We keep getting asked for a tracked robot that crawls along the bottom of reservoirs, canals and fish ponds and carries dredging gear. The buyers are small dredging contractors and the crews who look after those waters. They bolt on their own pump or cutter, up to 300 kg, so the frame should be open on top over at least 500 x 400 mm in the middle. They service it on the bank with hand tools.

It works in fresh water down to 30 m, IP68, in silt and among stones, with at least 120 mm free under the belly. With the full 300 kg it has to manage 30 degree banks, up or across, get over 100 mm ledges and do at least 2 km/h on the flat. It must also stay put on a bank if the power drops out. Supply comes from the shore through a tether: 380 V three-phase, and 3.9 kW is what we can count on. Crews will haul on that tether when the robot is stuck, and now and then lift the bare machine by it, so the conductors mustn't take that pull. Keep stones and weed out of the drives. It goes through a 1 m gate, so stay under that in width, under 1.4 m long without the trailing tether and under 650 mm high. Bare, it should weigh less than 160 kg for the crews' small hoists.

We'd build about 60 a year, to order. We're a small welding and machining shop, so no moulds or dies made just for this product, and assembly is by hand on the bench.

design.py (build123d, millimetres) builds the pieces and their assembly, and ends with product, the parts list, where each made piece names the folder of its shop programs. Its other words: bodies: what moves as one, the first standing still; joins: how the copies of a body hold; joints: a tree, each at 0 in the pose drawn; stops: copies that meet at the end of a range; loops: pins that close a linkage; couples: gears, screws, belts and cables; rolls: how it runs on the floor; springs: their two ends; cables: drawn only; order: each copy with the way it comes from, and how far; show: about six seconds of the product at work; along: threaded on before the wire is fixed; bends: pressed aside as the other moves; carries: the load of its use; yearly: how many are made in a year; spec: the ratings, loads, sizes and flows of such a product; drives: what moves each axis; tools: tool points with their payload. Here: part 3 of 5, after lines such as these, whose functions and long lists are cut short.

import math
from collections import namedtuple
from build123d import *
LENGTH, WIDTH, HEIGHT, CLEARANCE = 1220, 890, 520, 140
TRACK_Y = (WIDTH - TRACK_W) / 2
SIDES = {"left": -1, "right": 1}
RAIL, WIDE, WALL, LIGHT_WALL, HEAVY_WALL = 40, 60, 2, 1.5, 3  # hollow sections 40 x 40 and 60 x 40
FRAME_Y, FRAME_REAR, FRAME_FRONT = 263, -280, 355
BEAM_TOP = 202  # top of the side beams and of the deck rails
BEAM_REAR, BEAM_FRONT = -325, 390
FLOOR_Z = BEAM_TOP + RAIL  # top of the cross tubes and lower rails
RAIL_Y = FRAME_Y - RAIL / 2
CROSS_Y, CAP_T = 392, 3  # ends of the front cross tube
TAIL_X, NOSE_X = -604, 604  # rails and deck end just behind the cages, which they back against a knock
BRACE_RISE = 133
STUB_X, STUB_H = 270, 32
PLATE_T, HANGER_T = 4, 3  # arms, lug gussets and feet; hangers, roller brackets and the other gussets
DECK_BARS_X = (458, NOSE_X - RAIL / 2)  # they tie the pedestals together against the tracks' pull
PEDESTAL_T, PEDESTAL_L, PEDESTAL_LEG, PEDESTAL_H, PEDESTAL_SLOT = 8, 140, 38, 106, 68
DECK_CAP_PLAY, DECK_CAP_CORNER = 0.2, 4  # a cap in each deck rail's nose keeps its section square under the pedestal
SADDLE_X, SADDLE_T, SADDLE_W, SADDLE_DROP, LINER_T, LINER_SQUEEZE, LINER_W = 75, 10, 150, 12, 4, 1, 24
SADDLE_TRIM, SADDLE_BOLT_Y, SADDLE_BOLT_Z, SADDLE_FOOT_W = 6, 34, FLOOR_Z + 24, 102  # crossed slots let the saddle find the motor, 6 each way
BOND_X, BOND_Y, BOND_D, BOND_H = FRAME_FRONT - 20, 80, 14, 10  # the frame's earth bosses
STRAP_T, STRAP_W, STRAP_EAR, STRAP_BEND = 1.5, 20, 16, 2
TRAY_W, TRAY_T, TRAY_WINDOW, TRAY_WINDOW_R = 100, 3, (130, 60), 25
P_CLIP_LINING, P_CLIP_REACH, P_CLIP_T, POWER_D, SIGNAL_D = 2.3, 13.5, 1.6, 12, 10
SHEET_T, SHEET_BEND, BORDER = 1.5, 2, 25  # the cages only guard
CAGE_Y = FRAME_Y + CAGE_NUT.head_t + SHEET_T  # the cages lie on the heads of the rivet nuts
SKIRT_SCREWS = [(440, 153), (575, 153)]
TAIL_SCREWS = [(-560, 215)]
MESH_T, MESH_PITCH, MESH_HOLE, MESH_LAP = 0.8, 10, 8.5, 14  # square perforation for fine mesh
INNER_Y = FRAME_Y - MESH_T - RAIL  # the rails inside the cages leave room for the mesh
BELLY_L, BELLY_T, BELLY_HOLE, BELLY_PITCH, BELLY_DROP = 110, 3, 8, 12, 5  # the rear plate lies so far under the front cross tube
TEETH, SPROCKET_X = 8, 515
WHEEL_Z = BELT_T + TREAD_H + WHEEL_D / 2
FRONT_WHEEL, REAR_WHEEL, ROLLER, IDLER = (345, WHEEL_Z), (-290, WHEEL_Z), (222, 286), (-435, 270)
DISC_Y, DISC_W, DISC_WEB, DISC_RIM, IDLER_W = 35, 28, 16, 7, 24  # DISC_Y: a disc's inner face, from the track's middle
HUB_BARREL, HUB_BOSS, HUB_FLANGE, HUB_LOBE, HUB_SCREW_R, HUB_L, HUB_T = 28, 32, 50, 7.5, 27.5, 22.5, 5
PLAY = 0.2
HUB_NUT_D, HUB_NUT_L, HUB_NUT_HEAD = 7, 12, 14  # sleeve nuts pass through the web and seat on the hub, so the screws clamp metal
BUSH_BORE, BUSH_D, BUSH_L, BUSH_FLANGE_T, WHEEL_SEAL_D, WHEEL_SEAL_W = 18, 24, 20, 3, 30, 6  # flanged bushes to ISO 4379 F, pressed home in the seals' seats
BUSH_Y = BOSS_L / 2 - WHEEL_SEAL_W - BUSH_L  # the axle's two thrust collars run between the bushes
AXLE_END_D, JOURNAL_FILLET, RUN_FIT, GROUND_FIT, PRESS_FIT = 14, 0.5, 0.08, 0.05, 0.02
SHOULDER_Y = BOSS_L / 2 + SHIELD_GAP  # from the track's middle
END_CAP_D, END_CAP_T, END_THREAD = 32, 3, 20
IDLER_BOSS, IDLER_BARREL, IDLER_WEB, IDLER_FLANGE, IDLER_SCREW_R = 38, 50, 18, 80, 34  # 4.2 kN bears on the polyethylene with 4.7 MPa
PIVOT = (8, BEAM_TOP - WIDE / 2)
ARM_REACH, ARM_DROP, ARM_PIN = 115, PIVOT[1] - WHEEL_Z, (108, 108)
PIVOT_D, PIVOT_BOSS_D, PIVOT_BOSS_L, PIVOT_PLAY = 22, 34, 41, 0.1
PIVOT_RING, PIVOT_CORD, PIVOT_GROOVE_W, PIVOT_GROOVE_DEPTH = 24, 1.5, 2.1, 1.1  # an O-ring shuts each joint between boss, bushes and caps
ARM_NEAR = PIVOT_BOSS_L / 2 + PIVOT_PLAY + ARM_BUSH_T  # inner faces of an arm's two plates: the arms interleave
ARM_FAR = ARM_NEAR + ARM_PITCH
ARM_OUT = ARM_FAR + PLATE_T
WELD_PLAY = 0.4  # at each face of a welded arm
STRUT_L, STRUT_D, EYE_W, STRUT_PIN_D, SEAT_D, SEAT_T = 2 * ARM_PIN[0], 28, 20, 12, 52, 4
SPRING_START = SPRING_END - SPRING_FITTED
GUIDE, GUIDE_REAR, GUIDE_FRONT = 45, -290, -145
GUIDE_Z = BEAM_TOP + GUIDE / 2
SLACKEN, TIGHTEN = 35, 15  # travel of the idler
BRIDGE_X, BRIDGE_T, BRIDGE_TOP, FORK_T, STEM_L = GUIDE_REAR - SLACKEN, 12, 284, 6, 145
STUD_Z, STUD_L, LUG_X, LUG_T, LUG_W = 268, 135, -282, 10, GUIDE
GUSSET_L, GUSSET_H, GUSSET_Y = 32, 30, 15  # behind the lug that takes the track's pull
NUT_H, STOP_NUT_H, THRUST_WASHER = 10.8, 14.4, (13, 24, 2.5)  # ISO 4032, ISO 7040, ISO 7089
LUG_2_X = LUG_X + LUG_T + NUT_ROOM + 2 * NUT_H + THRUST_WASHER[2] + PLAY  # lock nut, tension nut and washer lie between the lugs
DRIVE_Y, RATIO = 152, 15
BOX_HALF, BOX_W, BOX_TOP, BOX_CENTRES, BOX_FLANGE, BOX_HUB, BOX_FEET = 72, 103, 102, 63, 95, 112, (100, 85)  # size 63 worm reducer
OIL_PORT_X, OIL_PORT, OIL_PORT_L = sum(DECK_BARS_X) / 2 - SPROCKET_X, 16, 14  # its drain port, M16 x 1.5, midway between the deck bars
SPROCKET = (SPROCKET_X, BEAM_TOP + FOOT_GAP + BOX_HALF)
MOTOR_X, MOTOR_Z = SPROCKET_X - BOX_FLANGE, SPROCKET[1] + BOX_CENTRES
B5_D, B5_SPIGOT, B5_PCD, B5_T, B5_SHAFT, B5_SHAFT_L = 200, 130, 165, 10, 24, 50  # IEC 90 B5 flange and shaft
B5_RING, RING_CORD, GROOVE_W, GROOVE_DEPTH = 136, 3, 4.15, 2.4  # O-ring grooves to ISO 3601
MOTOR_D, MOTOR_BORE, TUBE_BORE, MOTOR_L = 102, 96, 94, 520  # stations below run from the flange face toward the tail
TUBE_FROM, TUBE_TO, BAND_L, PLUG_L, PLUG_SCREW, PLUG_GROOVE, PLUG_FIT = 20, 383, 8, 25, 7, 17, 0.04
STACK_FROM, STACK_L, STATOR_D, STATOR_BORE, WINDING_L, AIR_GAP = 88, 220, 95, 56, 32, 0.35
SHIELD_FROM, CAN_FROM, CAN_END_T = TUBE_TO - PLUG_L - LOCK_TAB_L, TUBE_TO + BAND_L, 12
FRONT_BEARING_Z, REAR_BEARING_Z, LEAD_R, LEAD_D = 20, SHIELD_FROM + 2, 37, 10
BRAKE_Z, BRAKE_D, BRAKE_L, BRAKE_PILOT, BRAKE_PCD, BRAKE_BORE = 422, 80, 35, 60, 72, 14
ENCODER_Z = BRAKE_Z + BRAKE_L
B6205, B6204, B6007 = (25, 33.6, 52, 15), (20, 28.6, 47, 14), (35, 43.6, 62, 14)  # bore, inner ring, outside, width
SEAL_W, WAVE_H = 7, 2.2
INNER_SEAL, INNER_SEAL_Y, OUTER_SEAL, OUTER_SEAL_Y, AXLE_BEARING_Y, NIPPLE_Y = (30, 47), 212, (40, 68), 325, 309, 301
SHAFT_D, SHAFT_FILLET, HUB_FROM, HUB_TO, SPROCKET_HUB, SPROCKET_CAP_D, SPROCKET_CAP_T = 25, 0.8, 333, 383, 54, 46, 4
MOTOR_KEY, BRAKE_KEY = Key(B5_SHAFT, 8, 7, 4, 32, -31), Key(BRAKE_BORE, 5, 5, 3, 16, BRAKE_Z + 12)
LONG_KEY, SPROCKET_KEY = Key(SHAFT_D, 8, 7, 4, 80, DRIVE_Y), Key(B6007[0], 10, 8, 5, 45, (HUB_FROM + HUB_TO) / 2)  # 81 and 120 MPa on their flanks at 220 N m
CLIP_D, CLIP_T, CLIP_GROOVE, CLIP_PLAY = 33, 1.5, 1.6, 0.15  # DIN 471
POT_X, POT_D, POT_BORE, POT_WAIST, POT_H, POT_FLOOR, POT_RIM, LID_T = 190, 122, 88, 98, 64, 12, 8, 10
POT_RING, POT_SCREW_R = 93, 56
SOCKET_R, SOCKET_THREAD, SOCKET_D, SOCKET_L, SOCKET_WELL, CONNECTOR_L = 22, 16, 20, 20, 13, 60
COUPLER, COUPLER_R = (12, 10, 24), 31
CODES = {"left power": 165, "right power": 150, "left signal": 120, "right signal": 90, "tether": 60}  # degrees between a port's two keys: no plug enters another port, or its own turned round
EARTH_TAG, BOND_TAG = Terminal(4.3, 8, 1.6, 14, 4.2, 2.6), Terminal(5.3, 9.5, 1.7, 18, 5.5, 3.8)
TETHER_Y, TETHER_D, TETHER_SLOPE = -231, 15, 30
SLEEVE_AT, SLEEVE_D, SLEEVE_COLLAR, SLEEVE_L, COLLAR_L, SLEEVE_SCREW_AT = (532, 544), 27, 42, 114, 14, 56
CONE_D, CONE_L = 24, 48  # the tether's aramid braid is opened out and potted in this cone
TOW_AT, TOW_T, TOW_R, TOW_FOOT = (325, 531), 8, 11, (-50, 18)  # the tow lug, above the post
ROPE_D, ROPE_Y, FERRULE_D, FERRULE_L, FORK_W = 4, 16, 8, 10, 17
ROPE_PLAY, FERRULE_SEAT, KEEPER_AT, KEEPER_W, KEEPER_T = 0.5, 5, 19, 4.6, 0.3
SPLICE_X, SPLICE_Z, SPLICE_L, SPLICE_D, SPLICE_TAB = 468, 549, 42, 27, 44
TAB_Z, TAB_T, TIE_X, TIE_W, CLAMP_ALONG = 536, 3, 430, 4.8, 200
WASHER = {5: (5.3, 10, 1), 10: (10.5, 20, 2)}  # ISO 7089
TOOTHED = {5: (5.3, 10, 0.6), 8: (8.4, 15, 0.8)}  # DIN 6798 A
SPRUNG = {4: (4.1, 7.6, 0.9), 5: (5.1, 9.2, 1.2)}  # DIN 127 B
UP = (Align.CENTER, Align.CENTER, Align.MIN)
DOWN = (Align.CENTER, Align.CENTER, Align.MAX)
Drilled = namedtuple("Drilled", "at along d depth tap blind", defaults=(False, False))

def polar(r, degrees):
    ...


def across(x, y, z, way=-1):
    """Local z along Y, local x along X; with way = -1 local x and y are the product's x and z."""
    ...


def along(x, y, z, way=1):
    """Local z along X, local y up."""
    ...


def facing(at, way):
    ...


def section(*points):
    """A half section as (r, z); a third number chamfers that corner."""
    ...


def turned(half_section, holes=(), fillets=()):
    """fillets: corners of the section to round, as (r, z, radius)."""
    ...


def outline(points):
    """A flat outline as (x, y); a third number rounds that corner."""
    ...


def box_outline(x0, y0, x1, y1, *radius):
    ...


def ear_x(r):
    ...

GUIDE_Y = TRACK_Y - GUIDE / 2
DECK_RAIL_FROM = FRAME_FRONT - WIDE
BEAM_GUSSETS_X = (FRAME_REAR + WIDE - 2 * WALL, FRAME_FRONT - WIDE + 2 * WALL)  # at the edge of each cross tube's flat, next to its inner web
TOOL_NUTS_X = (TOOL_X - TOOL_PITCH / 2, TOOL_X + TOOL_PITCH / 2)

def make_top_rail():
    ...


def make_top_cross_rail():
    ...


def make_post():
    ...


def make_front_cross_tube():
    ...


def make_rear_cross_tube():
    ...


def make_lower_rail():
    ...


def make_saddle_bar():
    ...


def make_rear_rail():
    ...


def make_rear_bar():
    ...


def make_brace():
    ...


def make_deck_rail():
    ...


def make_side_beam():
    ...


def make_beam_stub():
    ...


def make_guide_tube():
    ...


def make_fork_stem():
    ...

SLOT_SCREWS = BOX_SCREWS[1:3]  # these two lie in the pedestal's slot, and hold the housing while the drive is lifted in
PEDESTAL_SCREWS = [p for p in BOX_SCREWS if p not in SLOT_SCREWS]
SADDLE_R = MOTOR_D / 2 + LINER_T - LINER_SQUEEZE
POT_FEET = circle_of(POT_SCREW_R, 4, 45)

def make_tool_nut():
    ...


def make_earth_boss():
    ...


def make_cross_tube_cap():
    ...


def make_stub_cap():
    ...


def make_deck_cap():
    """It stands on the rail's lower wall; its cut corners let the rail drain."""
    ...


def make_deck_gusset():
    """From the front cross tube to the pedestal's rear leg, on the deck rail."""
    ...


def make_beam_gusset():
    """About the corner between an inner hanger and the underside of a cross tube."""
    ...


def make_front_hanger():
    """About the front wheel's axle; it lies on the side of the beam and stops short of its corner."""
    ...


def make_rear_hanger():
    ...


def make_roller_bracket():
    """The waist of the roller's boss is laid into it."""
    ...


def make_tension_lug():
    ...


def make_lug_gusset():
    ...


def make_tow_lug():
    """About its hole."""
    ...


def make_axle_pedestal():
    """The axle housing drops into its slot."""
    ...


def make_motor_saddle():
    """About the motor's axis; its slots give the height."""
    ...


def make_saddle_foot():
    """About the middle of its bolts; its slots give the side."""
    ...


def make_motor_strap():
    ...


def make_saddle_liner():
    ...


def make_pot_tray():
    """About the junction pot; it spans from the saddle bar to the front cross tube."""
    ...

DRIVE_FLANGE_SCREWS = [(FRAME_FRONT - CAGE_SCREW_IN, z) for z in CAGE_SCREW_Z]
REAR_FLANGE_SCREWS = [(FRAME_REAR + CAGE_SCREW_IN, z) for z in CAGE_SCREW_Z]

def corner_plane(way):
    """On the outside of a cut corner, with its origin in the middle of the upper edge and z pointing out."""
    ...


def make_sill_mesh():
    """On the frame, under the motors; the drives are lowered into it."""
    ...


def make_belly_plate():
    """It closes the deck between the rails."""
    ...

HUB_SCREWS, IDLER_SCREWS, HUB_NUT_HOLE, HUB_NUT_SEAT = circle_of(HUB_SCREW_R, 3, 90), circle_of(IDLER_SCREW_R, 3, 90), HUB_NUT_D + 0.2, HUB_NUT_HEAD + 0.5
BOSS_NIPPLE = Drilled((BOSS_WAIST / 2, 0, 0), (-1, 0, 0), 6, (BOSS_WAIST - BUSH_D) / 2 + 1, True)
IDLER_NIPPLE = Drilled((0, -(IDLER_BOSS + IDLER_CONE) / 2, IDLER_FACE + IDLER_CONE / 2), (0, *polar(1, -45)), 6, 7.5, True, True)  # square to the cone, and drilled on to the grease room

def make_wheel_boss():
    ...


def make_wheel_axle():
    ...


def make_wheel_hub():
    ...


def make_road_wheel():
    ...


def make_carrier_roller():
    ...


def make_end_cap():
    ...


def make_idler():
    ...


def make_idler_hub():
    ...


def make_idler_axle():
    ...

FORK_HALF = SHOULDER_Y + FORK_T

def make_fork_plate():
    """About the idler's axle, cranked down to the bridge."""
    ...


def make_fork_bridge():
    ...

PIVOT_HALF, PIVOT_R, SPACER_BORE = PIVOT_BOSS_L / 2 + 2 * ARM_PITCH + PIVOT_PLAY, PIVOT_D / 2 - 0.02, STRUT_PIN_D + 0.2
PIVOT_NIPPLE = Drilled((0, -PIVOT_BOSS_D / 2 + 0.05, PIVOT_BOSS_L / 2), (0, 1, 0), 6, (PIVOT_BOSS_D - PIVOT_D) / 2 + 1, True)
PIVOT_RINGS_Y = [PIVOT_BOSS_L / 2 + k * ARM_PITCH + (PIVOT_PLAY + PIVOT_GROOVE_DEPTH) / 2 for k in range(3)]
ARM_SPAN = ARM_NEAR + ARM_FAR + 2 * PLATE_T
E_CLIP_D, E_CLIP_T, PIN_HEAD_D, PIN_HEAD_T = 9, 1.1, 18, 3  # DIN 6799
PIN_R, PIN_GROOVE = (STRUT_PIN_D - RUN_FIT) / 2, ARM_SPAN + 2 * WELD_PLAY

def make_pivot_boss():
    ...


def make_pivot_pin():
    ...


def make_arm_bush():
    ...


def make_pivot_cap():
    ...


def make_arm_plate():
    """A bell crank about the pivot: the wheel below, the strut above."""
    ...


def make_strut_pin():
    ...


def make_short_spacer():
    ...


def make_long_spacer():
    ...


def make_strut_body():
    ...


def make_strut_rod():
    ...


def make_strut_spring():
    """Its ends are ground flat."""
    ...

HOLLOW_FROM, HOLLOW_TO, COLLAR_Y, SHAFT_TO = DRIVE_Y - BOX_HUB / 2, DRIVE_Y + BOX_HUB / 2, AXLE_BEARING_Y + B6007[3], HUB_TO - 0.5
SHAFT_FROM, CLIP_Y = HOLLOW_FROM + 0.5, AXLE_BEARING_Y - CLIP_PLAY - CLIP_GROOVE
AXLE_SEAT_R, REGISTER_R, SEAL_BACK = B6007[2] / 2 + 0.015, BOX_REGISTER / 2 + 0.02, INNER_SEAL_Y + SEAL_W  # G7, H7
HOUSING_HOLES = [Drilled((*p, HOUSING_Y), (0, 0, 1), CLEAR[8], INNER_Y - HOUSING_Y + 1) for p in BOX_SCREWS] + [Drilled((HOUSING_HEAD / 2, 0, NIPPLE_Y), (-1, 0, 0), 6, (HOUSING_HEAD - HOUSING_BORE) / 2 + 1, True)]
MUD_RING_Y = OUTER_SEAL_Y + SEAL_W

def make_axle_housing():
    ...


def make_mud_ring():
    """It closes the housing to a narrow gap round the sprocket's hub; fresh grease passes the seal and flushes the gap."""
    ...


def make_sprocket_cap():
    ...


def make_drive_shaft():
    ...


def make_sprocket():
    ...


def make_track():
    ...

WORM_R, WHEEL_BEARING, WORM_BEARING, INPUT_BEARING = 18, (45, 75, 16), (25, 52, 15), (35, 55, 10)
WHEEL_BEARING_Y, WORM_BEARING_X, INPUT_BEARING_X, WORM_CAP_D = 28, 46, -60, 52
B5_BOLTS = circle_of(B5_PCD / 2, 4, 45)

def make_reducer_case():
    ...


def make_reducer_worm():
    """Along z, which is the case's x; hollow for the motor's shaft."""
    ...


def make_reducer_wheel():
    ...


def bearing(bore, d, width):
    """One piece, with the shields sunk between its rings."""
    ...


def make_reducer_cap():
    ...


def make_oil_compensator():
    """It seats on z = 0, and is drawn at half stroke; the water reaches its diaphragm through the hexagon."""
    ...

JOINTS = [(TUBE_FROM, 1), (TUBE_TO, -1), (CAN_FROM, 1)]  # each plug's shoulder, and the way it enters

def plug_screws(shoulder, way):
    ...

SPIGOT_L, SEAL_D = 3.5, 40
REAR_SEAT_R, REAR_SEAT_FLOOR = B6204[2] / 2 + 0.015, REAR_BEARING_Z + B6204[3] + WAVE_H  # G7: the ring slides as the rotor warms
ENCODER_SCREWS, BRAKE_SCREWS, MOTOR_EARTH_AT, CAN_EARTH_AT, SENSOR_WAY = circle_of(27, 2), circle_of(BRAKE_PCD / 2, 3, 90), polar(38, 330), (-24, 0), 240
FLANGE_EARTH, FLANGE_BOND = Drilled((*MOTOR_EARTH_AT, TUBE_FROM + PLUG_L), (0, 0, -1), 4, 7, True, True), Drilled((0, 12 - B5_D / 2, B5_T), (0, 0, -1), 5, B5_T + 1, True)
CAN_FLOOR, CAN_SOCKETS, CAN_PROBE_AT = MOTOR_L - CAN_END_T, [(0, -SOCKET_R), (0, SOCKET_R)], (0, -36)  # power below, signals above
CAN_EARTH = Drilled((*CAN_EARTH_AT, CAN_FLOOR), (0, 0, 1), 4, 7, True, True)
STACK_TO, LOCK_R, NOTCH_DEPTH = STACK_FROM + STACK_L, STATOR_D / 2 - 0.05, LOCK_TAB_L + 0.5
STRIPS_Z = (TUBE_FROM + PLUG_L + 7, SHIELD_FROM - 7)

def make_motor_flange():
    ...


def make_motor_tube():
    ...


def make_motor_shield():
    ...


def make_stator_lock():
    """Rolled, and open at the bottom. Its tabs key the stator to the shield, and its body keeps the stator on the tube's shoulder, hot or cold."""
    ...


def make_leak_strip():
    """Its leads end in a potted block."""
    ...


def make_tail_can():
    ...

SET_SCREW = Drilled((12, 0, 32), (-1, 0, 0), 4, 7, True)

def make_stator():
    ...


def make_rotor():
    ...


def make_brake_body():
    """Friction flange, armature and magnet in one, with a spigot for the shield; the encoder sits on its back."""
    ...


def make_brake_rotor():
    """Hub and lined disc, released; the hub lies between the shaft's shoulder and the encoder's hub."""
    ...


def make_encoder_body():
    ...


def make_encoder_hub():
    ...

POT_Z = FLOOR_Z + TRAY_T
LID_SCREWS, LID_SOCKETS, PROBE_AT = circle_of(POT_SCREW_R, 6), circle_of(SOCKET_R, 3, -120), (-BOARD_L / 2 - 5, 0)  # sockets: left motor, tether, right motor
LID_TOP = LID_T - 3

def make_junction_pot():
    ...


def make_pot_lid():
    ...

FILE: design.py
def make_socket(port):
    """A wet-mate bulkhead socket: a hexagon with a face seal, and a keyed well inside the thread for the plug's locking sleeve."""
    r, well = SOCKET_THREAD / 2, SOCKET_WELL / 2
    with BuildPart() as socket:
        add(turned(section((0, -2), (5, -2), (5, -LID_T), (r, -LID_T, 0.7), (r, 0), (SOCKET_D / 2, 0), (SOCKET_D / 2, SOCKET_L, 0.7), (well, SOCKET_L, 0.5), (well, SOCKET_L / 2), (0, SOCKET_L / 2))))
        add(hexagon(22, 6))
        with Locations(*[Rot(0, 0, angle) * Pos(well, 0, SOCKET_L / 2) for angle in (0, CODES[port])]):
            Box(3, 2.2, SOCKET_L, align=UP, mode=Mode.SUBTRACT)
    return socket.part


def make_connector(port, cable):
    """The plug on that socket, moulded on a cable of that diameter."""
    r, nose, top = SOCKET_D / 2, SOCKET_WELL / 2 - 0.05, CONNECTOR_L
    with BuildPart() as connector:
        add(turned(section((0, SOCKET_L / 2 + PLAY), (nose, SOCKET_L / 2 + PLAY, 0.5), (nose, SOCKET_L), (r, SOCKET_L), (r, 8), (r + 2.5, 8, 0.5), (r + 2.5, 28, 1), (r, 28), (r, 42), (cable / 2 + 1.5, top), (cable / 2, top), (cable / 2, top - 10), (0, top - 10))))
        with Locations(*[Rot(0, 0, angle) * Pos(nose, 0, SOCKET_L) for angle in (0, CODES[port])]):
            Box(2.4, 2, 8, align=DOWN)
    return connector.part


def make_coupler():
    """A keyed plug, latched in its socket, on a foot."""
    w, t, length = COUPLER
    with BuildPart() as coupler:
        Box(w, t, length / 2, align=UP)
        Box(w - 2, t - 2, length, align=UP)
        with Locations((0, t / 2 - 0.5, length / 2)):
            Box(4, 3, length / 2)
    return coupler.part


DOWNHILL, OFF_SLEEVE = (Vector(v[0], 0, v[1]) for v in (polar(1, -TETHER_SLOPE), polar(1, 90 - TETHER_SLOPE)))
SLEEVE_R, SLEEVE_BORE, WAIST_TO = SLEEVE_D / 2, TETHER_D / 2 + 0.5, SLEEVE_L - COLLAR_L
SLEEVE_SECTION = section((CONE_D / 2, 0), (SLEEVE_COLLAR / 2, 0, 1), (SLEEVE_COLLAR / 2, COLLAR_L), (SLEEVE_R, COLLAR_L), (SLEEVE_R, WAIST_TO), (SLEEVE_COLLAR / 2, WAIST_TO), (SLEEVE_COLLAR / 2, SLEEVE_L, 1), (SLEEVE_BORE, SLEEVE_L, 2), (SLEEVE_BORE, CONE_L))
SLEEVE_HOLES = [Drilled((side * ROPE_Y, 0, SLEEVE_L), (0, 0, -1), FERRULE_D + ROPE_PLAY, FERRULE_SEAT, blind=True) for side in (-1, 1)] + [Drilled((0, SLEEVE_R, SLEEVE_SCREW_AT), (0, -1, 0), 5, SLEEVE_R - SLEEVE_BORE + 1, True)]
ROPE_SLOT = ROPE_D + ROPE_PLAY
ROPE_FLOOR = ROPE_Y - ROPE_SLOT / 2


def rope_slot(side):
    """Its floor; it runs out through both collars."""
    with BuildSketch(Plane.YZ.offset(side * ROPE_FLOOR)) as floor:
        with Locations((0, SLEEVE_L / 2)):
            SlotCenterToCenter(SLEEVE_L + 2, ROPE_SLOT, rotation=90)
    return floor.sketch


def make_tether_sleeve():
    """The bridle's ropes are laid into the collars' open slots, and their stops drawn back into the pockets; the resin goes in at the side hole, which a screw then shuts."""
    with BuildPart() as sleeve:
        add(turned(SLEEVE_SECTION, SLEEVE_HOLES))
        for side in (-1, 1):
            extrude(rope_slot(side), SLEEVE_COLLAR / 2, dir=(side, 0, 0), mode=Mode.SUBTRACT)
    return sleeve.part


def make_bridle_band():
    """Drawn round the sleeve's waist and both ropes, it keeps them in their slots."""
    r, lean = ROPE_D / 2, math.degrees(math.acos((SLEEVE_R - ROPE_D / 2) / ROPE_Y))
    with BuildPart() as band:
        with BuildSketch():
            for lift, mode in ((KEEPER_T, Mode.ADD), (0, Mode.SUBTRACT)):
                (ax, ay), (bx, by) = polar(SLEEVE_R + lift, lean), polar(r + lift, lean)
                with BuildLine(mode=Mode.PRIVATE) as hull:
                    for way in (-1, 1):
                        ThreePointArc((-ax, way * ay), (0, way * (SLEEVE_R + lift)), (ax, way * ay))
                        ThreePointArc((way * (ROPE_Y + bx), by), (way * (ROPE_Y + r + lift), 0), (way * (ROPE_Y + bx), -by))
                        for up in (-1, 1):
                            Line((way * ax, up * ay), (way * (ROPE_Y + bx), up * by))
                make_face(hull.edges(), mode=mode)
        extrude(amount=KEEPER_W / 2, both=True)
        with Locations((0, -SLEEVE_R - 0.1, 0)):
            Box(8, 3.5, KEEPER_W + 2, align=(Align.CENTER, Align.MAX, Align.CENTER))
    return band.part


def make_sleeve_potting():
    """It fills the cone, and beds the jacket as far as the sleeve's mouth."""
    return turned([(TETHER_D / 2, 0), (CONE_D / 2 - 0.03, 0), (SLEEVE_BORE - 0.03, CONE_L), (SLEEVE_BORE - 0.03, SLEEVE_L), (TETHER_D / 2, SLEEVE_L)], SLEEVE_HOLES[-1:])


def make_bridle():
    """About the bolt of its fork: two ropes run beside the splice and along the sleeve, to a swaged stop each."""
    rear, level, barrel = Vector(SLEEVE_AT[0] - TOW_AT[0], 0, SLEEVE_AT[1] - TOW_AT[1]), Vector(1, 0, 0), 50
    r, nose = FERRULE_D / 2, 0.6 * ROPE_PLAY / 2
    stop = turned([(0, nose - 0.6 * r), (r, nose), (r, FERRULE_L), (0, FERRULE_L)])  # its cone seats on the pocket's floor
    with BuildPart() as bridle:
        with BuildSketch(Plane.XZ):
            add(outline([(-9, -9, 8), (28, -9, 3), (28, 9, 3), (-9, 9, 8)]))
            Circle(4.1, mode=Mode.SUBTRACT)
        extrude(amount=FORK_W / 2, both=True)
        Box(2 * (TOW_FOOT[1] + 2), TOW_T + 0.6, 20, mode=Mode.SUBTRACT)
        with Locations(along(24, 0, 0)):
            Cylinder(7, barrel - 24, align=UP)
        for way in (-1, 1):
            side = Vector(0, way * ROPE_Y, 0)
            start, enter, leave = Vector(barrel - 4, way * 2.5, 0), rear + side - DOWNHILL * 2, rear + side + DOWNHILL * (SLEEVE_L - FERRULE_SEAT)
            tied, free = (side + Vector(TIE_X + run - TOW_AT[0], 0, TAB_Z + TAB_T + ROPE_D / 2 - TOW_AT[1]) for run in (-TIE_W, TIE_W))
            rope = Wire([Edge.make_spline([start, tied], [level, level]), Edge.make_line(tied, free), Edge.make_spline([free, enter], [level, DOWNHILL]), Edge.make_line(enter, leave + DOWNHILL * FERRULE_L / 2)])
            with BuildSketch(Plane.YZ.offset(start.X)):
                with Locations((start.Y, 0)):
                    Circle(ROPE_D / 2)
            sweep(path=rope)
            add(stop.moved(facing(leave, DOWNHILL)))
    return bridle.part


def make_tether_splice():
    """Along z from the tails' end, y up; its flat tab lies under the tails and the ropes."""
    r, half = SPLICE_D / 2, ROPE_Y + ROPE_D / 2
    with BuildPart() as splice:
        add(turned(section((TETHER_D / 2, 0), (r, 0, 1), (r, SPLICE_L / 3), (TETHER_D / 2 + 2, SPLICE_L, 1), (TETHER_D / 2, SPLICE_L))))
        with BuildSketch(Plane.XZ.offset(SPLICE_Z - TAB_Z)):
            add(outline([(-half, -SPLICE_TAB), (half, -SPLICE_TAB), (half, 12 - SPLICE_TAB), (7, 8), (-7, 8), (-half, 12 - SPLICE_TAB)]))
        extrude(amount=-TAB_T)
    return splice.part


def make_cable_tie():
    """Drawn round both ropes, the splice's tab and the tails; the tab lies on y = 0."""
    half, shoulder, top = ROPE_Y + ROPE_D / 2, TAB_T + 0.7 * ROPE_D, 24
    bundle = outline([(-half, 0), (half, 0), (half, shoulder, ROPE_D / 2), (4, top, 4), (-4, top, 4), (-half, shoulder, ROPE_D / 2)])
    with BuildPart() as tie:
        with BuildSketch():
            offset(bundle, 1.3)
            add(bundle, mode=Mode.SUBTRACT)
        extrude(amount=TIE_W / 2, both=True)
        with Locations((0, top + 3, 0)):
            Box(6, 5, 7.5)
    return tie.part


def make_tether_clamp():
    with BuildPart() as clamp:
        add(turned(section((TETHER_D / 2, -16), (11, -16, 1), (11, -8), (14, -8, 1), (14, 6, 1), (11, 6), (11, 16, 1), (TETHER_D / 2, 16))))
        with Locations((0, 16, -1), (0, -16, -1)):
            Box(8, 12, 12)
            Cylinder(3.5, 16, rotation=(0, 90, 0))
    return clamp.part


# ================================================================ standard parts
def hexagon(flats, height, z=0):
    with BuildPart() as part:
        with BuildSketch(Plane.XY.offset(z)):
            RegularPolygon(flats / 2, 6, major_radius=False)
        extrude(amount=height)
    return part.part


def screw(d, length, head, key=0):
    """head: the head's half section from its rim on z = 0; key: across the flats of its socket."""
    with BuildPart() as part:
        add(turned([(0, -length), (0.4 * d, -length), (d / 2, 0.1 * d - length), (d / 2, 0), *head, (0, head[-1][1])]))
        if key:
            add(hexagon(key, head[-1][1], 0.45 * head[-1][1]), mode=Mode.SUBTRACT)
    return part.part


def button_screw(d, length):
    r, k = {5: 4.75, 8: 7}[d], 0.55 * d
    return screw(d, length, [(r, 0), (r, 0.15 * k), (0.9 * r, 0.4 * k), (0.68 * r, 0.76 * k), (0.42 * r, k)], {5: 3, 8: 5}[d])


def cap_screw(d, length):
    r = {3: 2.75, 4: 3.5, 5: 4.25, 8: 6.5, 10: 8}[d]
    return screw(d, length, [(r, 0), (r, 0.9 * d), (0.9 * r, d)], {3: 2.5, 4: 3, 5: 4, 8: 6, 10: 8}[d])


def hex_bolt(d, length):
    flats, k = {8: (13, 5.3), 10: (16, 6.4)}[d]
    with BuildPart() as bolt:
        add(hexagon(flats, k))
        Cylinder(d / 2, length, align=DOWN)
    return bolt.part


def make_hub_nut():
    """Its head bears on z = 0."""
    r, head_t = HUB_NUT_D / 2, 1.8
    with BuildPart() as part:
        add(turned(section((0, -2.7), (2.5, -2.7), (2.5, -HUB_NUT_L), (r, -HUB_NUT_L), (r, 0), (HUB_NUT_HEAD / 2, 0), (HUB_NUT_HEAD / 2, head_t, 0.6), (0, head_t))))
        add(hexagon(4, 3.5, head_t - 3.5), mode=Mode.SUBTRACT)
    return part.part


def flanged_hexagon(height):
    """M8, to DIN 6921 and DIN 6923."""
    with BuildPart() as part:
        add(turned([(0, 0), (9, 0), (9, 1.2), (6, 2.4), (0, 2.4)]))
        add(hexagon(13, height))
    return part.part


def make_saddle_bolt():
    with BuildPart() as bolt:
        add(flanged_hexagon(8.1))
        Cylinder(4, 25, align=DOWN)
    return bolt.part


def make_saddle_nut():
    with BuildPart() as part:
        add(flanged_hexagon(8))
        Cylinder(4, 20, mode=Mode.SUBTRACT)
    return part.part


def make_set_screw():
    with BuildPart() as part:
        add(turned([(0, -5), (1.25, -5), (2, -4.25), (2, 0), (0, 0)]))
        add(hexagon(2, 2.5, -2.5), mode=Mode.SUBTRACT)
    return part.part


def nut(d, flats, height, collar=0):
    with BuildPart() as part:
        add(hexagon(flats, height))
        if collar:
            Cylinder(0.45 * flats, collar, align=UP)
        Cylinder(d / 2, 40, mode=Mode.SUBTRACT)
    return part.part


def rivet_nut(size):
    r, bore, neck = size.body / 2 + 0.01, 0.56 * size.d, size.thread - size.length
    return turned(section((bore, size.head_t), (size.head / 2, size.head_t), (size.head / 2, 0), (r, 0), (r, -WALL), (r + 1, -WALL, 0.4), (r + 1, -WALL - 1.5, 0.4), (r, -WALL - 1.5), (r, -size.length, 0.5), (size.d / 2, -size.length), (size.d / 2, neck), (bore, neck)))


def make_grease_nipple():
    with BuildPart() as nipple:
        add(turned(section((0, -5.5), (3, -5.5, 0.6), (3, 3), (2.45, 4.4), (2.45, 5.8), (3.25, 6.8), (3.25, 7.9), (1.6, 10.5), (0, 10.5))))
        add(hexagon(7, 3))
    return nipple.part


def washer(bore, d, t):
    return turned(box_outline(bore / 2, 0, d / 2, t))


def make_wave_washer():
    """Three waves, at its working height."""
    t, rise = 0.6, (WAVE_H - 0.6) / 2
    rims = [Edge.make_spline([(*polar(d / 2, a), rise + rise * math.cos(math.radians(3 * a))) for a in range(0, 360, 10)], periodic=True) for d in (39.2, 46.6)]
    with BuildPart() as part:
        extrude(Face.make_surface_from_curves(*rims), t, dir=(0, 0, 1))
    return part.part


def ring_terminal(size):
    with BuildPart() as tag:
        add(washer(size.hole, size.palm, size.t))
        with Locations((3, 0, 0)):
            Box(size.reach - 9, size.barrel - 1, size.t, align=(Align.MIN, Align.CENTER, Align.MIN))
        with Locations(along(size.reach, 0, size.barrel / 2 + 0.1)):
            Cylinder(size.barrel / 2, 7, align=DOWN)
            Cylinder(size.bore / 2, 6, align=DOWN, mode=Mode.SUBTRACT)
    return tag.part


def p_clip(cable):
    """About its screw, with the cable along y."""
    r = cable / 2 + P_CLIP_LINING
    with BuildPart() as part:
        with BuildSketch(Plane.XZ):
            add(outline(box_outline(-6, 0, P_CLIP_REACH, P_CLIP_T)))
            with Locations((P_CLIP_REACH, r)):
                Circle(r)
                Circle(cable / 2, mode=Mode.SUBTRACT)
        extrude(amount=6, both=True)
        Cylinder(WASHER[5][0] / 2, 2 * P_CLIP_T, mode=Mode.SUBTRACT)
    return part.part


def rod(d, length, align=UP):
    with BuildPart() as part:
        Cylinder(d / 2, length, align=align)
        chamfer(part.edges().filter_by(GeomType.CIRCLE), 0.5)
    return part.part

def make_wheel_bush():
    """From its inner end; a grease groove runs along its bore, at the unloaded side."""
    r, flange, stop = BUSH_D / 2 + PRESS_FIT, WHEEL_SEAL_D / 2 - 0.07, BUSH_L - BUSH_FLANGE_T
    with BuildPart() as bush:
        add(turned(section((BUSH_BORE / 2, 0, 0.4), (r, 0, 0.4), (r, stop), (flange, stop), (flange, BUSH_L), (BUSH_BORE / 2, BUSH_L, 0.4))))
        with Locations((BUSH_BORE / 2 - 0.7, 0)):
            Cylinder(1.5, BUSH_L, align=UP, mode=Mode.SUBTRACT)
    return bush.part


def ball_row(size, play=0):
    """The room that a bearing's balls sweep."""
    r = 0.14 * (size[2] - size[0])
    with BuildPart() as row:
        with Locations((0, 0, size[3] / 2)):
            Torus(size[1] / 2 + r - 1.5, r + play)
    return row.part


def inner_ring(size):
    with BuildPart() as part:
        add(turned(section((size[0] / 2, 0, 1), (size[1] / 2, 0), (size[1] / 2, size[3]), (size[0] / 2, size[3], 1))))
        add(ball_row(size, 0.03), mode=Mode.SUBTRACT)
    return part.part


def outer_ring(size):
    """With its balls and seals."""
    a, b, w = size[1] / 2 + 0.05, size[2] / 2 - 3.5, size[3]
    with BuildPart() as part:
        add(turned(section((a, 0.3), (b, 0.3), (b, 0), (size[2] / 2, 0, 0.6), (size[2] / 2, w, 0.6), (b, w), (b, w - 0.3), (a, w - 0.3))))
        add(ball_row(size))
    return part.part


def shaft_seal(d, outside, w=SEAL_W):
    """Its open side, with the spring, faces +z; lip and rim are drawn free, into shaft and seat."""
    r, h = d / 2 - 0.4, (outside - d) / 2 + 0.55
    rim = [(0.93, 0), (1, 0.1), (1, 0.9), (0.93, 1), (0.76, 1), (0.72, 0.95), (0.72, 0.28)]
    lip = [(0.3, 0.28), (0.25, 0.42), (0.3, 0.56), (0.36, 0.88), (0.23, 0.95), (0, 0.72), (0.205, 0.28), (0.22, 0)]
    return turned([(r + a * h, b * w) for a, b in rim] + [(r + a * w, b * w) for a, b in lip])


def o_ring(bore, cord=RING_CORD):
    with BuildPart() as part:
        Torus((bore + cord) / 2, cord / 2)
    return part.part


def parallel_key(key):
    with BuildPart() as part:
        with BuildSketch():
            SlotOverall(key.length, key.w)
        extrude(amount=key.h)
        chamfer(part.edges().filter_by(Axis.Z, reverse=True), 0.3)
    return part.part


def clip(groove, outside, t, gap):
    with BuildPart() as part:
        with BuildSketch():
            Circle(outside / 2)
            Circle(groove / 2, mode=Mode.SUBTRACT)
            Rectangle(gap, outside, align=(Align.CENTER, Align.MAX), mode=Mode.SUBTRACT)
        extrude(amount=t)
    return part.part


# ================================================================ places; the left side's copies come first
def both(places):
    return [place for s in SIDES.values() for place in places(s)]


def beside(s, spot, off, way):
    """At (x, z), off from the middle of that side's track, with local z along way."""
    return across(spot[0], s * TRACK_Y + off, spot[1], way)


def pairs(s, spots, off):
    """Two at each spot, back to back about the middle of the track."""
    return [beside(s, spot, way * off, way) for spot in spots for way in (-1, 1)]


def slabs(s, spot, off, t):
    """A plate on each side of the track's middle, their inner faces off from it."""
    return [beside(s, spot, -off, -1), beside(s, spot, off + t, -1)]


def arm(s, way):
    """The pivot of the rear (-1) or the front (1) arm: local x toward its wheel, y up, z toward its far plate."""
    return Plane((PIVOT[0], s * TRACK_Y, PIVOT[1]), x_dir=(way, 0, 0), z_dir=(0, -way, 0)).location


def arms(*places):
    return both(lambda s: [arm(s, way) * place for way in (-1, 1) for place in places])


def strut_pins(run):
    """So far along each pin; the heads face outward."""
    return both(lambda s: [arm(s, way) * (Pos(*ARM_PIN, ARM_OUT) * Rot(0, 180, 0) if way != s else Pos(*ARM_PIN, ARM_OUT - ARM_SPAN)) * Pos(0, 0, run) for way in (-1, 1)])


def strut(s):
    return Plane((PIVOT[0] - ARM_PIN[0], s * TRACK_Y, PIVOT[1] + ARM_PIN[1]), x_dir=(0, 0, -1), z_dir=(1, 0, 0)).location


def reducer(s):
    return Pos(SPROCKET[0], s * DRIVE_Y, SPROCKET[1])


def motor(s):
    return along(MOTOR_X, s * DRIVE_Y, MOTOR_Z, -1)


def axle(s):
    return across(SPROCKET[0], 0, SPROCKET[1], s)


def on(frame, *places):
    return both(lambda s: [frame(s) * place for place in places])


def at_z(*stations):
    return [Pos(0, 0, z) for z in stations]


def key_at(key, angle=0):
    return Rot(0, 0, angle) * Plane((key.d / 2 - key.depth, 0, key.at), x_dir=(0, 0, 1), z_dir=(1, 0, 0)).location


def corner_places(depth, t):
    """A sheet of thickness t, so deep under each cut corner."""
    return [corner_plane(-1)[0].location * Pos(0, 0, -depth - t), corner_plane(1)[0].location * Pos(0, 0, -depth) * Rot(0, 180, 0)]


def strap_ears(lift):
    """On the inner and the outer ear of each motor's strap, x pointing away from the motor."""
    return both(lambda s: [Pos(SADDLE_X, s * (DRIVE_Y + way * ear_x(SADDLE_R)), MOTOR_Z - SADDLE_DROP + STRAP_T + lift) * Rot(0, 0, 90 * s * way) for way in (-1, 1)])


def earths(lift):
    """The dry earth screws of each motor, in its shield, flange and can; x runs along the tag."""
    seats = [Pos(*MOTOR_EARTH_AT, SHIELD_FROM) * Rot(0, 0, 230) * FLIP, Pos(FLANGE_EARTH.at) * Rot(0, 0, 230), Pos(CAN_EARTH.at) * Rot(0, 0, 300) * FLIP]
    return on(motor, *[seat * Pos(0, 0, lift) for seat in seats])


def bonds(lift):
    """The ends of each bonding lead, on the motor's flange and on the frame."""
    return both(lambda s: [seat * Pos(0, 0, lift) for seat in (motor(s) * Pos(FLANGE_BOND.at) * Rot(0, 0, 90 - 90 * s), Pos(BOND_X, s * BOND_Y, FLOOR_Z + BOND_H))])


def bosses(s):
    """Each is turned so that its nipple looks into a gap between the wheels."""
    return [beside(s, spot, 0, -1) * Rot(0, 0, angle) for spot, angle in zip(AXLE_SPOTS, (180, 0, 180, 0, 0))]


def nipples(s):
    seats = [(axle(s), HOUSING_HOLES[-1]), *[(boss, BOSS_NIPPLE) for boss in bosses(s)], (idler_hub(s), IDLER_NIPPLE), (beside(s, PIVOT, PIVOT_BOSS_L / 2, -1), PIVOT_NIPPLE)]
    return [place * facing(hole.at, -Vector(hole.along)) for place, hole in seats]


def idler_hub(s):
    """Its flange outward, and its nipple away from the fork."""
    return beside(s, IDLER, 0, s) * Rot(0, 0, -90)


def hub_screws(lift):
    """So far from the outer face of each disc's and idler's web."""
    return both(lambda s: [disc * Pos(*p, lift) for disc in pairs(s, AXLE_SPOTS, DISC_Y + DISC_WEB) for p in HUB_SCREWS] + [idler_hub(s) * Pos(*p, IDLER_WEB / 2 + lift) for p in IDLER_SCREWS])


def saddle_bolts(x, way):
    return both(lambda s: [along(x, s * DRIVE_Y + side * SADDLE_BOLT_Y, SADDLE_BOLT_Z, way) for side in (-1, 1)])


def on_tether(run):
    """So far from the sleeve's rear end."""
    return Vector(SLEEVE_AT[0], TETHER_Y, SLEEVE_AT[1]) + DOWNHILL * run


FLIP = Rot(180, 0, 0)
ROAD_SPOTS = [REAR_WHEEL, (PIVOT[0] - ARM_REACH, WHEEL_Z), (PIVOT[0] + ARM_REACH, WHEEL_Z), FRONT_WHEEL]
AXLE_SPOTS = ROAD_SPOTS + [ROLLER]
WHEEL_NAMES = ["rear wheel", "rear bogie wheel", "front bogie wheel", "front wheel", "carrier roller"]
POT, LID = Pos(POT_X, 0, POT_Z), Pos(POT_X, 0, POT_Z + POT_H)
SLEEVE, TOW = Plane(on_tether(0), x_dir=(0, 1, 0), z_dir=DOWNHILL).location, Pos(TOW_AT[0], TETHER_Y, TOW_AT[1])
POWER_SOCKETS = on(motor, Pos(*CAN_SOCKETS[0], MOTOR_L))
SIGNAL_SOCKETS = on(motor, Pos(*CAN_SOCKETS[1], MOTOR_L)) + [LID * Pos(*p, LID_TOP) for p in LID_SOCKETS]
LEFT_PORTS, RIGHT_PORTS, TETHER_PORT = SIGNAL_SOCKETS[0:3:2], SIGNAL_SOCKETS[1::3], SIGNAL_SOCKETS[3]
POWER_COUPLER, SIGNAL_COUPLER = (Rot(0, 0, angle) * Pos(0, COUPLER_R, ENCODER_Z) for angle in (180, -45))
SIDE_MESHES = [across(0, SHEET_T + MESH_T - CAGE_Y, 0), across(0, CAGE_Y - SHEET_T, 0)]
STUD_FROM = BRIDGE_X - BRIDGE_T
CAGE_SCREWS = [(s, x, z) for spots in (DRIVE_FLANGE_SCREWS + SKIRT_SCREWS, REAR_FLANGE_SCREWS + TAIL_SCREWS) for s in (-1, 1) for x, z in spots]

if __name__ == "__main__":
    def copies(piece, places):
        return [place * piece for place in places]

    assembly = Compound(children=[
        # welded frame
        *copies(make_side_beam(), both(lambda s: [along(BEAM_REAR, s * TRACK_Y, PIVOT[1])])),  # Side beam
        *copies(make_pivot_boss(), both(lambda s: [beside(s, PIVOT, PIVOT_BOSS_L / 2, -1)])),  # Pivot boss
        *copies(make_rear_hanger(), both(lambda s: slabs(s, REAR_WHEEL, RAIL / 2, HANGER_T))),  # Rear hanger
        *copies(make_front_hanger(), both(lambda s: slabs(s, FRONT_WHEEL, RAIL / 2, HANGER_T))),  # Front hanger
        *copies(make_roller_bracket(), both(lambda s: slabs(s, ROLLER, RAIL / 2 - 2 * WALL - HANGER_T, HANGER_T))),  # Roller bracket
        *copies(make_wheel_boss(), both(bosses)),  # Wheel boss
        *copies(make_beam_stub(), both(lambda s: [Pos(STUB_X, s * TRACK_Y, BEAM_TOP) * Rot(0, 0, -90 * s)])),  # Beam stub
        *copies(make_stub_cap(), both(lambda s: [Pos(STUB_X, s * TRACK_Y, BEAM_TOP + STUB_H)])),  # Stub cap
        *copies(make_guide_tube(), both(lambda s: [along(GUIDE_REAR, s * TRACK_Y, GUIDE_Z)])),  # Guide tube
        *copies(make_tension_lug(), both(lambda s: [along(x, s * TRACK_Y, STUD_Z) for x in (LUG_X, LUG_2_X)])),  # Tension lug
        *copies(make_lug_gusset(), both(lambda s: slabs(s, (LUG_2_X + LUG_T, BEAM_TOP + GUIDE), GUSSET_Y, PLATE_T))),  # Lug gusset
        *copies(make_front_cross_tube(), [across(FRAME_FRONT - WIDE / 2, -CROSS_Y, BEAM_TOP + RAIL / 2, 1)]),  # Front cross tube
        *copies(make_cross_tube_cap(), both(lambda s: [across(FRAME_FRONT - WIDE / 2, s * CROSS_Y, BEAM_TOP + RAIL / 2, s)])),  # Cross tube cap
        *copies(make_rear_cross_tube(), [across(FRAME_REAR + WIDE / 2, -GUIDE_Y, BEAM_TOP + RAIL / 2, 1)]),  # Rear cross tube
        *copies(make_beam_gusset(), both(lambda s: [along(x + s * HANGER_T / 2, s * (TRACK_Y - RAIL / 2 - HANGER_T), BEAM_TOP, -s) for x in BEAM_GUSSETS_X])),  # Beam gusset
        *copies(make_lower_rail(), both(lambda s: [along(FRAME_REAR + WIDE, s * RAIL_Y, BEAM_TOP + RAIL / 2)])),  # Lower rail
        *copies(make_saddle_bar(), [across(SADDLE_X, RAIL - FRAME_Y, BEAM_TOP + RAIL / 2, 1)]),  # Saddle bar
        *copies(make_saddle_foot(), both(lambda s: [along(SADDLE_X + SADDLE_T / 2, s * DRIVE_Y, SADDLE_BOLT_Z)])),  # Saddle foot
        *copies(make_pot_tray(), [Pos(POT_X, 0, FLOOR_Z)]),  # Pot tray
        *copies(make_post(), both(lambda s: [Pos(FRAME_REAR + WIDE / 2, s * RAIL_Y, FLOOR_Z) * Rot(0, 0, 180), Pos(FRAME_FRONT - WIDE / 2, s * RAIL_Y, FLOOR_Z)])),  # Post
        *copies(make_top_rail(), [along(FRAME_FRONT - RAIL / 2, -RAIL_Y, HEIGHT - RAIL / 2, -1), along(FRAME_REAR + RAIL / 2, RAIL_Y, HEIGHT - RAIL / 2)]),  # Top rail
        *copies(make_top_cross_rail(), [Pos(FRAME_REAR + RAIL / 2, 0, HEIGHT - RAIL / 2) * Rot(0, 0, 180) * across(0, -RAIL_Y, 0, 1), across(FRAME_FRONT - RAIL / 2, -RAIL_Y, HEIGHT - RAIL / 2, 1)]),  # Top cross rail
        *copies(make_rear_rail(), both(lambda s: [along(TAIL_X, s * (INNER_Y + RAIL / 2), BEAM_TOP + RAIL / 2)])),  # Rear rail
        *copies(make_rear_bar(), [across(TAIL_X + RAIL / 2, -INNER_Y, BEAM_TOP + RAIL / 2, 1)]),  # Rear bar
        *copies(make_brace(), both(lambda s: [Plane((FRAME_REAR, s * (INNER_Y + RAIL / 2), FLOOR_Z + BRACE_RISE), x_dir=(-1, 0, 1), z_dir=(-1, 0, -1)).location])),  # Brace
        *copies(make_deck_rail(), both(lambda s: [along(DECK_RAIL_FROM, s * (INNER_Y + RAIL / 2), BEAM_TOP - WIDE / 2)])),  # Deck rail
        *copies(make_rear_bar(), [across(x, -INNER_Y, BEAM_TOP - RAIL / 2, 1) for x in DECK_BARS_X]),  # Deck bar
        *copies(make_axle_pedestal(), both(lambda s: [Pos(SPROCKET_X, s * INNER_Y, BEAM_TOP) * Rot(0, 0, 90 - 90 * s)])),  # Axle pedestal
        *copies(make_deck_gusset(), both(lambda s: [across(FRAME_FRONT, s * (INNER_Y + PEDESTAL_LEG - HANGER_T / 2) + HANGER_T / 2, BEAM_TOP)])),  # Deck gusset
        *copies(make_deck_cap(), both(lambda s: [along(NOSE_X - CAP_T, s * (INNER_Y + RAIL / 2), BEAM_TOP - WIDE / 2 - DECK_CAP_PLAY)])),  # Deck cap
        *copies(make_tow_lug(), [TOW * across(0, TOW_T / 2, 0)]),  # Tow lug
        *copies(make_belly_plate(), [Pos(sum(DECK_BARS_X) / 2, 0, BEAM_TOP - RAIL - BELLY_T), Pos(DECK_BARS_X[0] - RAIL / 2 - BELLY_L / 2, 0, BEAM_TOP - BELLY_DROP - BELLY_T)]),  # Belly plate
        *copies(make_sill_mesh(), [along(FRAME_FRONT, 0, 0)]),  # Sill mesh
        *copies(make_tool_nut(), both(lambda s: [Pos(x, s * RAIL_Y, FLOOR_Z) for x in TOOL_NUTS_X])),  # Tool nut
        *copies(make_earth_boss(), both(lambda s: [Pos(BOND_X, s * BOND_Y, FLOOR_Z)])),  # Earth boss
        # bogies
        *copies(make_arm_plate(), arms(*at_z(-ARM_NEAR - PLATE_T, ARM_FAR))),  # Arm plate
        *copies(make_arm_bush(), arms(Pos(0, 0, -ARM_NEAR) * FLIP, Pos(0, 0, ARM_FAR))),  # Arm bush
        *copies(make_pivot_pin(), both(lambda s: [beside(s, PIVOT, 0, -1)])),  # Pivot pin
        *copies(make_pivot_cap(), both(lambda s: pairs(s, [PIVOT], PIVOT_HALF))),  # Pivot cap
        *copies(o_ring(PIVOT_RING, PIVOT_CORD), arms(*at_z(-PIVOT_RINGS_Y[0], *PIVOT_RINGS_Y[1:]))),  # Pivot O-ring
        *copies(make_strut_pin(), strut_pins(0)),  # Strut pin
        *copies(clip(E_CLIP_D, 18.5, E_CLIP_T, 7.6), strut_pins(PIN_GROOVE + 0.02)),  # Strut pin clip
        *copies(make_short_spacer(), arms(Pos(*ARM_PIN, WELD_PLAY / 2 - ARM_NEAR))),  # Short spacer
        *copies(make_long_spacer(), arms(Pos(*ARM_PIN, (EYE_W + WELD_PLAY) / 2))),  # Long spacer
        *copies(make_strut_body(), on(strut, Pos())),  # Strut body
        *copies(make_strut_rod(), on(strut, Pos())),  # Strut rod
        *copies(make_strut_spring(), on(strut, Pos(0, 0, SPRING_START))),  # Strut spring
        # wheels
        *copies(make_wheel_bush(), both(lambda s: pairs(s, AXLE_SPOTS + [IDLER], BUSH_Y))),  # Wheel bush
        *copies(shaft_seal(BUSH_BORE, WHEEL_SEAL_D, WHEEL_SEAL_W), both(lambda s: pairs(s, AXLE_SPOTS + [IDLER], BUSH_Y + BUSH_L))),  # Wheel seal
        *copies(make_wheel_axle(), both(lambda s: [beside(s, spot, 0, -1) for spot in AXLE_SPOTS])),  # Wheel axle
        *copies(make_wheel_hub(), both(lambda s: pairs(s, AXLE_SPOTS, DISC_Y))),  # Wheel hub
        *copies(make_road_wheel(), both(lambda s: pairs(s, ROAD_SPOTS, DISC_Y))),  # Road wheel
        *copies(make_carrier_roller(), both(lambda s: pairs(s, [ROLLER], DISC_Y))),  # Carrier roller
        *copies(button_screw(5, 12), hub_screws(HUB_T)),  # Hub screw
        *copies(make_hub_nut(), [place * FLIP for place in hub_screws(-HUB_NUT_L)]),  # Hub nut
        *copies(make_end_cap(), both(lambda s: pairs(s, AXLE_SPOTS, DISC_Y + HUB_L) + [axle(s) * Pos(0, 0, HOLLOW_FROM) * FLIP])),  # End cap
        *copies(button_screw(8, 20), both(lambda s: pairs(s, AXLE_SPOTS, DISC_Y + HUB_L + END_CAP_T) + pairs(s, [PIVOT], PIVOT_HALF + END_CAP_T) + [axle(s) * Pos(0, 0, HOLLOW_FROM - END_CAP_T) * FLIP, axle(s) * Pos(0, 0, HUB_TO + SPROCKET_CAP_T)])),  # End screw
        # idlers and tensioners
        *copies(make_fork_stem(), both(lambda s: [along(BRIDGE_X, s * TRACK_Y, GUIDE_Z)])),  # Fork stem
        *copies(make_fork_bridge(), both(lambda s: [along(STUD_FROM, s * TRACK_Y, GUIDE_Z)])),  # Fork bridge
        *copies(make_fork_plate(), both(lambda s: slabs(s, IDLER, SHOULDER_Y, FORK_T))),  # Fork plate
        *copies(make_idler(), on(idler_hub, Pos())),  # Idler
        *copies(make_idler_hub(), on(idler_hub, Pos())),  # Idler hub
        *copies(make_idler_axle(), both(lambda s: [beside(s, IDLER, 0, s)])),  # Idler axle
        *copies(washer(*WASHER[10]), both(lambda s: pairs(s, [IDLER], FORK_HALF))),  # Idler washer
        *copies(hex_bolt(10, 20), both(lambda s: pairs(s, [IDLER], FORK_HALF + WASHER[10][2]))),  # Idler bolt
        *copies(rod(12, STUD_L, DOWN), both(lambda s: [along(STUD_FROM + STUD_L, s * TRACK_Y, STUD_Z)])),  # Tension stud
        *copies(nut(12, 18, 6), both(lambda s: [along(BRIDGE_X, s * TRACK_Y, STUD_Z)])),  # Stud jam nut
        *copies(nut(12, 18, NUT_H), both(lambda s: [along(LUG_2_X - THRUST_WASHER[2] - 2 * NUT_H - PLAY, s * TRACK_Y, STUD_Z)])),  # Lock nut
        *copies(nut(12, 18, NUT_H), both(lambda s: [along(LUG_2_X - THRUST_WASHER[2] - NUT_H - PLAY, s * TRACK_Y, STUD_Z)])),  # Tension nut
        *copies(washer(*THRUST_WASHER), both(lambda s: [along(LUG_2_X - THRUST_WASHER[2] - PLAY, s * TRACK_Y, STUD_Z)])),  # Tension washer
        *copies(nut(12, 18, NUT_H, STOP_NUT_H), both(lambda s: [along(LUG_2_X + LUG_T + TIGHTEN, s * TRACK_Y, STUD_Z)])),  # Stop nut
        *copies(make_track(), both(lambda s: [across(0, s * TRACK_Y, 0)])),  # Track
        # reducers
        *copies(make_reducer_case(), on(reducer, Pos())),  # Reducer case
        *copies(make_reducer_worm(), on(reducer, along(0, 0, BOX_CENTRES))),  # Reducer worm
        *copies(make_reducer_wheel(), on(reducer, across(0, 0, 0))),  # Reducer wheel
        *copies(bearing(*WHEEL_BEARING), on(reducer, *[across(0, way * WHEEL_BEARING_Y, 0, way) for way in (-1, 1)])),  # Reducer wheel bearing
        *copies(bearing(*WORM_BEARING), on(reducer, along(WORM_BEARING_X, 0, BOX_CENTRES))),  # Reducer thrust bearing
        *copies(bearing(*INPUT_BEARING), on(reducer, along(INPUT_BEARING_X, 0, BOX_CENTRES))),  # Reducer input bearing
        *copies(shaft_seal(*WHEEL_BEARING[:2]), on(reducer, *[across(0, way * 52, 0, -way) for way in (-1, 1)])),  # Reducer seal
        *copies(make_reducer_cap(), on(reducer, along(BOX_HALF - 9, 0, BOX_CENTRES))),  # Reducer cap
        *copies(make_oil_compensator(), on(reducer, Pos(OIL_PORT_X, 0, -BOX_HALF) * FLIP)),  # Oil compensator
        # motors
        *copies(make_motor_flange(), on(motor, Pos())),  # Motor flange
        *copies(make_motor_tube(), on(motor, Pos())),  # Motor tube
        *copies(make_motor_shield(), on(motor, Pos())),  # Motor shield
        *copies(make_tail_can(), on(motor, Pos())),  # Tail can
        *copies(make_stator(), on(motor, Pos())),  # Motor stator
        *copies(make_stator_lock(), on(motor, Pos(0, 0, STACK_TO))),  # Stator lock
        *copies(make_leak_strip(), on(motor, Pos(0, 0, STRIPS_Z[0]), Pos(0, (TUBE_BORE - STATOR_D) / 2, STRIPS_Z[1]))),  # Leak strip
        *copies(make_rotor(), on(motor, Pos())),  # Motor rotor
        *copies(parallel_key(MOTOR_KEY), on(motor, key_at(MOTOR_KEY, 90))),  # Short key
        *copies(inner_ring(B6205), on(motor, Pos(0, 0, FRONT_BEARING_Z))),  # Bearing inner ring
        *copies(outer_ring(B6205), on(motor, Pos(0, 0, FRONT_BEARING_Z))),  # Bearing outer ring
        *copies(inner_ring(B6204), on(motor, Pos(0, 0, REAR_BEARING_Z))),  # Rear bearing inner ring
        *copies(outer_ring(B6204), on(motor, Pos(0, 0, REAR_BEARING_Z))),  # Rear bearing outer ring
        *copies(make_wave_washer(), on(motor, Pos(0, 0, REAR_SEAT_FLOOR - WAVE_H))),  # Wave washer
        *copies(shaft_seal(B6205[0], SEAL_D), on(motor, *[Pos(0, 0, 1 - SPIGOT_L + k * SEAL_W) * FLIP for k in (1, 2)])),  # Motor shaft seal
        *copies(o_ring(91), on(motor, *at_z(*[shoulder + way * (PLUG_GROOVE + GROOVE_W / 2) for shoulder, way in JOINTS]))),  # Shell O-ring
        *copies(o_ring(B5_RING), on(motor, Pos(0, 0, GROOVE_DEPTH / 2))),  # Flange O-ring
        *copies(button_screw(5, 8), on(motor, *[facing(*spot) for joint in JOINTS for spot in plug_screws(*joint)])),  # Shell screw
        *copies(cap_screw(10, 20), on(motor, *[Pos(*p, B5_T) for p in B5_BOLTS])),  # Flange screw
        *copies(ring_terminal(EARTH_TAG), earths(0)),  # Earth tag
        *copies(washer(*SPRUNG[4]), earths(EARTH_TAG.t)),  # Earth washer
        *copies(cap_screw(4, 8), earths(EARTH_TAG.t + SPRUNG[4][2])),  # Earth screw
        *copies(ring_terminal(BOND_TAG), bonds(0)),  # Bond tag
        *copies(washer(*SPRUNG[5]), bonds(BOND_TAG.t)),  # Bond washer
        *copies(cap_screw(5, 10), bonds(BOND_TAG.t + SPRUNG[5][2])),  # Bond screw
        *copies(make_brake_body(), on(motor, Pos(0, 0, BRAKE_Z))),  # Brake body
        *copies(make_brake_rotor(), on(motor, Pos(0, 0, BRAKE_Z))),  # Brake rotor
        *copies(parallel_key(BRAKE_KEY), on(motor, key_at(BRAKE_KEY, 90))),  # Brake key
        *copies(cap_screw(4, 45), on(motor, *[Pos(*p, ENCODER_Z) for p in BRAKE_SCREWS])),  # Brake screw
        *copies(make_coupler(), on(motor, POWER_COUPLER)),  # Power coupler
        *copies(make_coupler(), on(motor, SIGNAL_COUPLER)),  # Signal coupler
        *copies(make_encoder_body(), on(motor, Pos(0, 0, ENCODER_Z))),  # Encoder body
        *copies(make_encoder_hub(), on(motor, Pos(0, 0, ENCODER_Z))),  # Encoder hub
        *copies(make_set_screw(), on(motor, facing((11, 0, ENCODER_Z + SET_SCREW.at[2]), (1, 0, 0)))),  # Encoder set screw
        *copies(cap_screw(3, 8), on(motor, *[Pos(*p, ENCODER_Z + 2) for p in ENCODER_SCREWS])),  # Encoder screw
        *copies(make_motor_saddle(), both(lambda s: [along(SADDLE_X - SADDLE_T / 2, s * DRIVE_Y, MOTOR_Z)])),  # Motor saddle
        *copies(make_saddle_bolt(), saddle_bolts(SADDLE_X - SADDLE_T / 2, -1)),  # Saddle bolt
        *copies(make_saddle_nut(), saddle_bolts(SADDLE_X + SADDLE_T / 2 + PLATE_T, 1)),  # Saddle nut
        *copies(make_saddle_liner(), on(motor, Pos(0, 0, MOTOR_X - SADDLE_X))),  # Saddle liner
        *copies(make_motor_strap(), on(motor, Pos(0, 0, MOTOR_X - SADDLE_X))),  # Motor strap
        *copies(p_clip(POWER_D), strap_ears(0)[1::2]),  # Cable clip
        *copies(p_clip(SIGNAL_D), strap_ears(0)[::2]),  # Signal clip
        *copies(washer(*WASHER[5]), strap_ears(P_CLIP_T)),  # Strap washer
        *copies(button_screw(5, 16), strap_ears(P_CLIP_T + WASHER[5][2])),  # Strap screw
        # sprocket axles
        *copies(make_axle_housing(), on(axle, Pos())),  # Axle housing
        *copies(make_drive_shaft(), on(axle, Pos())),  # Drive shaft
        *copies(make_sprocket(), on(axle, Pos())),  # Sprocket
        *copies(make_sprocket_cap(), on(axle, Pos(0, 0, HUB_TO))),  # Sprocket cap
        *copies(inner_ring(B6007), on(axle, Pos(0, 0, AXLE_BEARING_Y))),  # Axle bearing inner ring
        *copies(outer_ring(B6007), on(axle, Pos(0, 0, AXLE_BEARING_Y))),  # Axle bearing outer ring

        *copies(shaft_seal(*INNER_SEAL), on(axle, Pos(0, 0, SEAL_BACK) * FLIP)),  # Inner axle seal
        *copies(shaft_seal(*OUTER_SEAL), on(axle, Pos(0, 0, OUTER_SEAL_Y))),  # Outer axle seal
        *copies(make_mud_ring(), on(axle, Pos(0, 0, MUD_RING_Y))),  # Mud ring
        *copies(make_grease_nipple(), both(nipples)),  # Grease nipple
        *copies(clip(CLIP_D, 40.8, CLIP_T, 5), on(axle, Pos(0, 0, CLIP_Y + CLIP_GROOVE - CLIP_T))),  # Shaft circlip
        *copies(parallel_key(LONG_KEY), on(axle, key_at(LONG_KEY))),  # Long key
        *copies(parallel_key(SPROCKET_KEY), on(axle, key_at(SPROCKET_KEY))),  # Sprocket key
        *copies(cap_screw(8, 30), both(lambda s: [axle(s) * Pos(x, -s * z, INNER_Y) for x, z in SLOT_SCREWS])),  # Housing screw
        *copies(washer(*TOOTHED[8]), both(lambda s: [axle(s) * Pos(x, -s * z, INNER_Y + PEDESTAL_T) for x, z in PEDESTAL_SCREWS])),  # Housing washer
        *copies(cap_screw(8, 35), both(lambda s: [axle(s) * Pos(x, -s * z, INNER_Y + PEDESTAL_T + TOOTHED[8][2]) for x, z in PEDESTAL_SCREWS])),  # Housing bolt
        # junction pot
        *copies(make_junction_pot(), [POT]),  # Junction pot
        *copies(make_pot_lid(), [LID]),  # Pot lid
        *copies(o_ring(POT_RING), [LID * Pos(0, 0, -GROOVE_DEPTH / 2)]),  # Lid O-ring
        *copies(cap_screw(5, 16), [LID * Pos(*p, LID_TOP) for p in LID_SCREWS]),  # Lid screw
        *copies(washer(*TOOTHED[5]), [POT * Pos(*p, -TRAY_T) * FLIP for p in POT_FEET]),  # Pot washer
        *copies(cap_screw(5, 12), [POT * Pos(*p, -TRAY_T - TOOTHED[5][2]) * FLIP for p in POT_FEET]),  # Pot screw
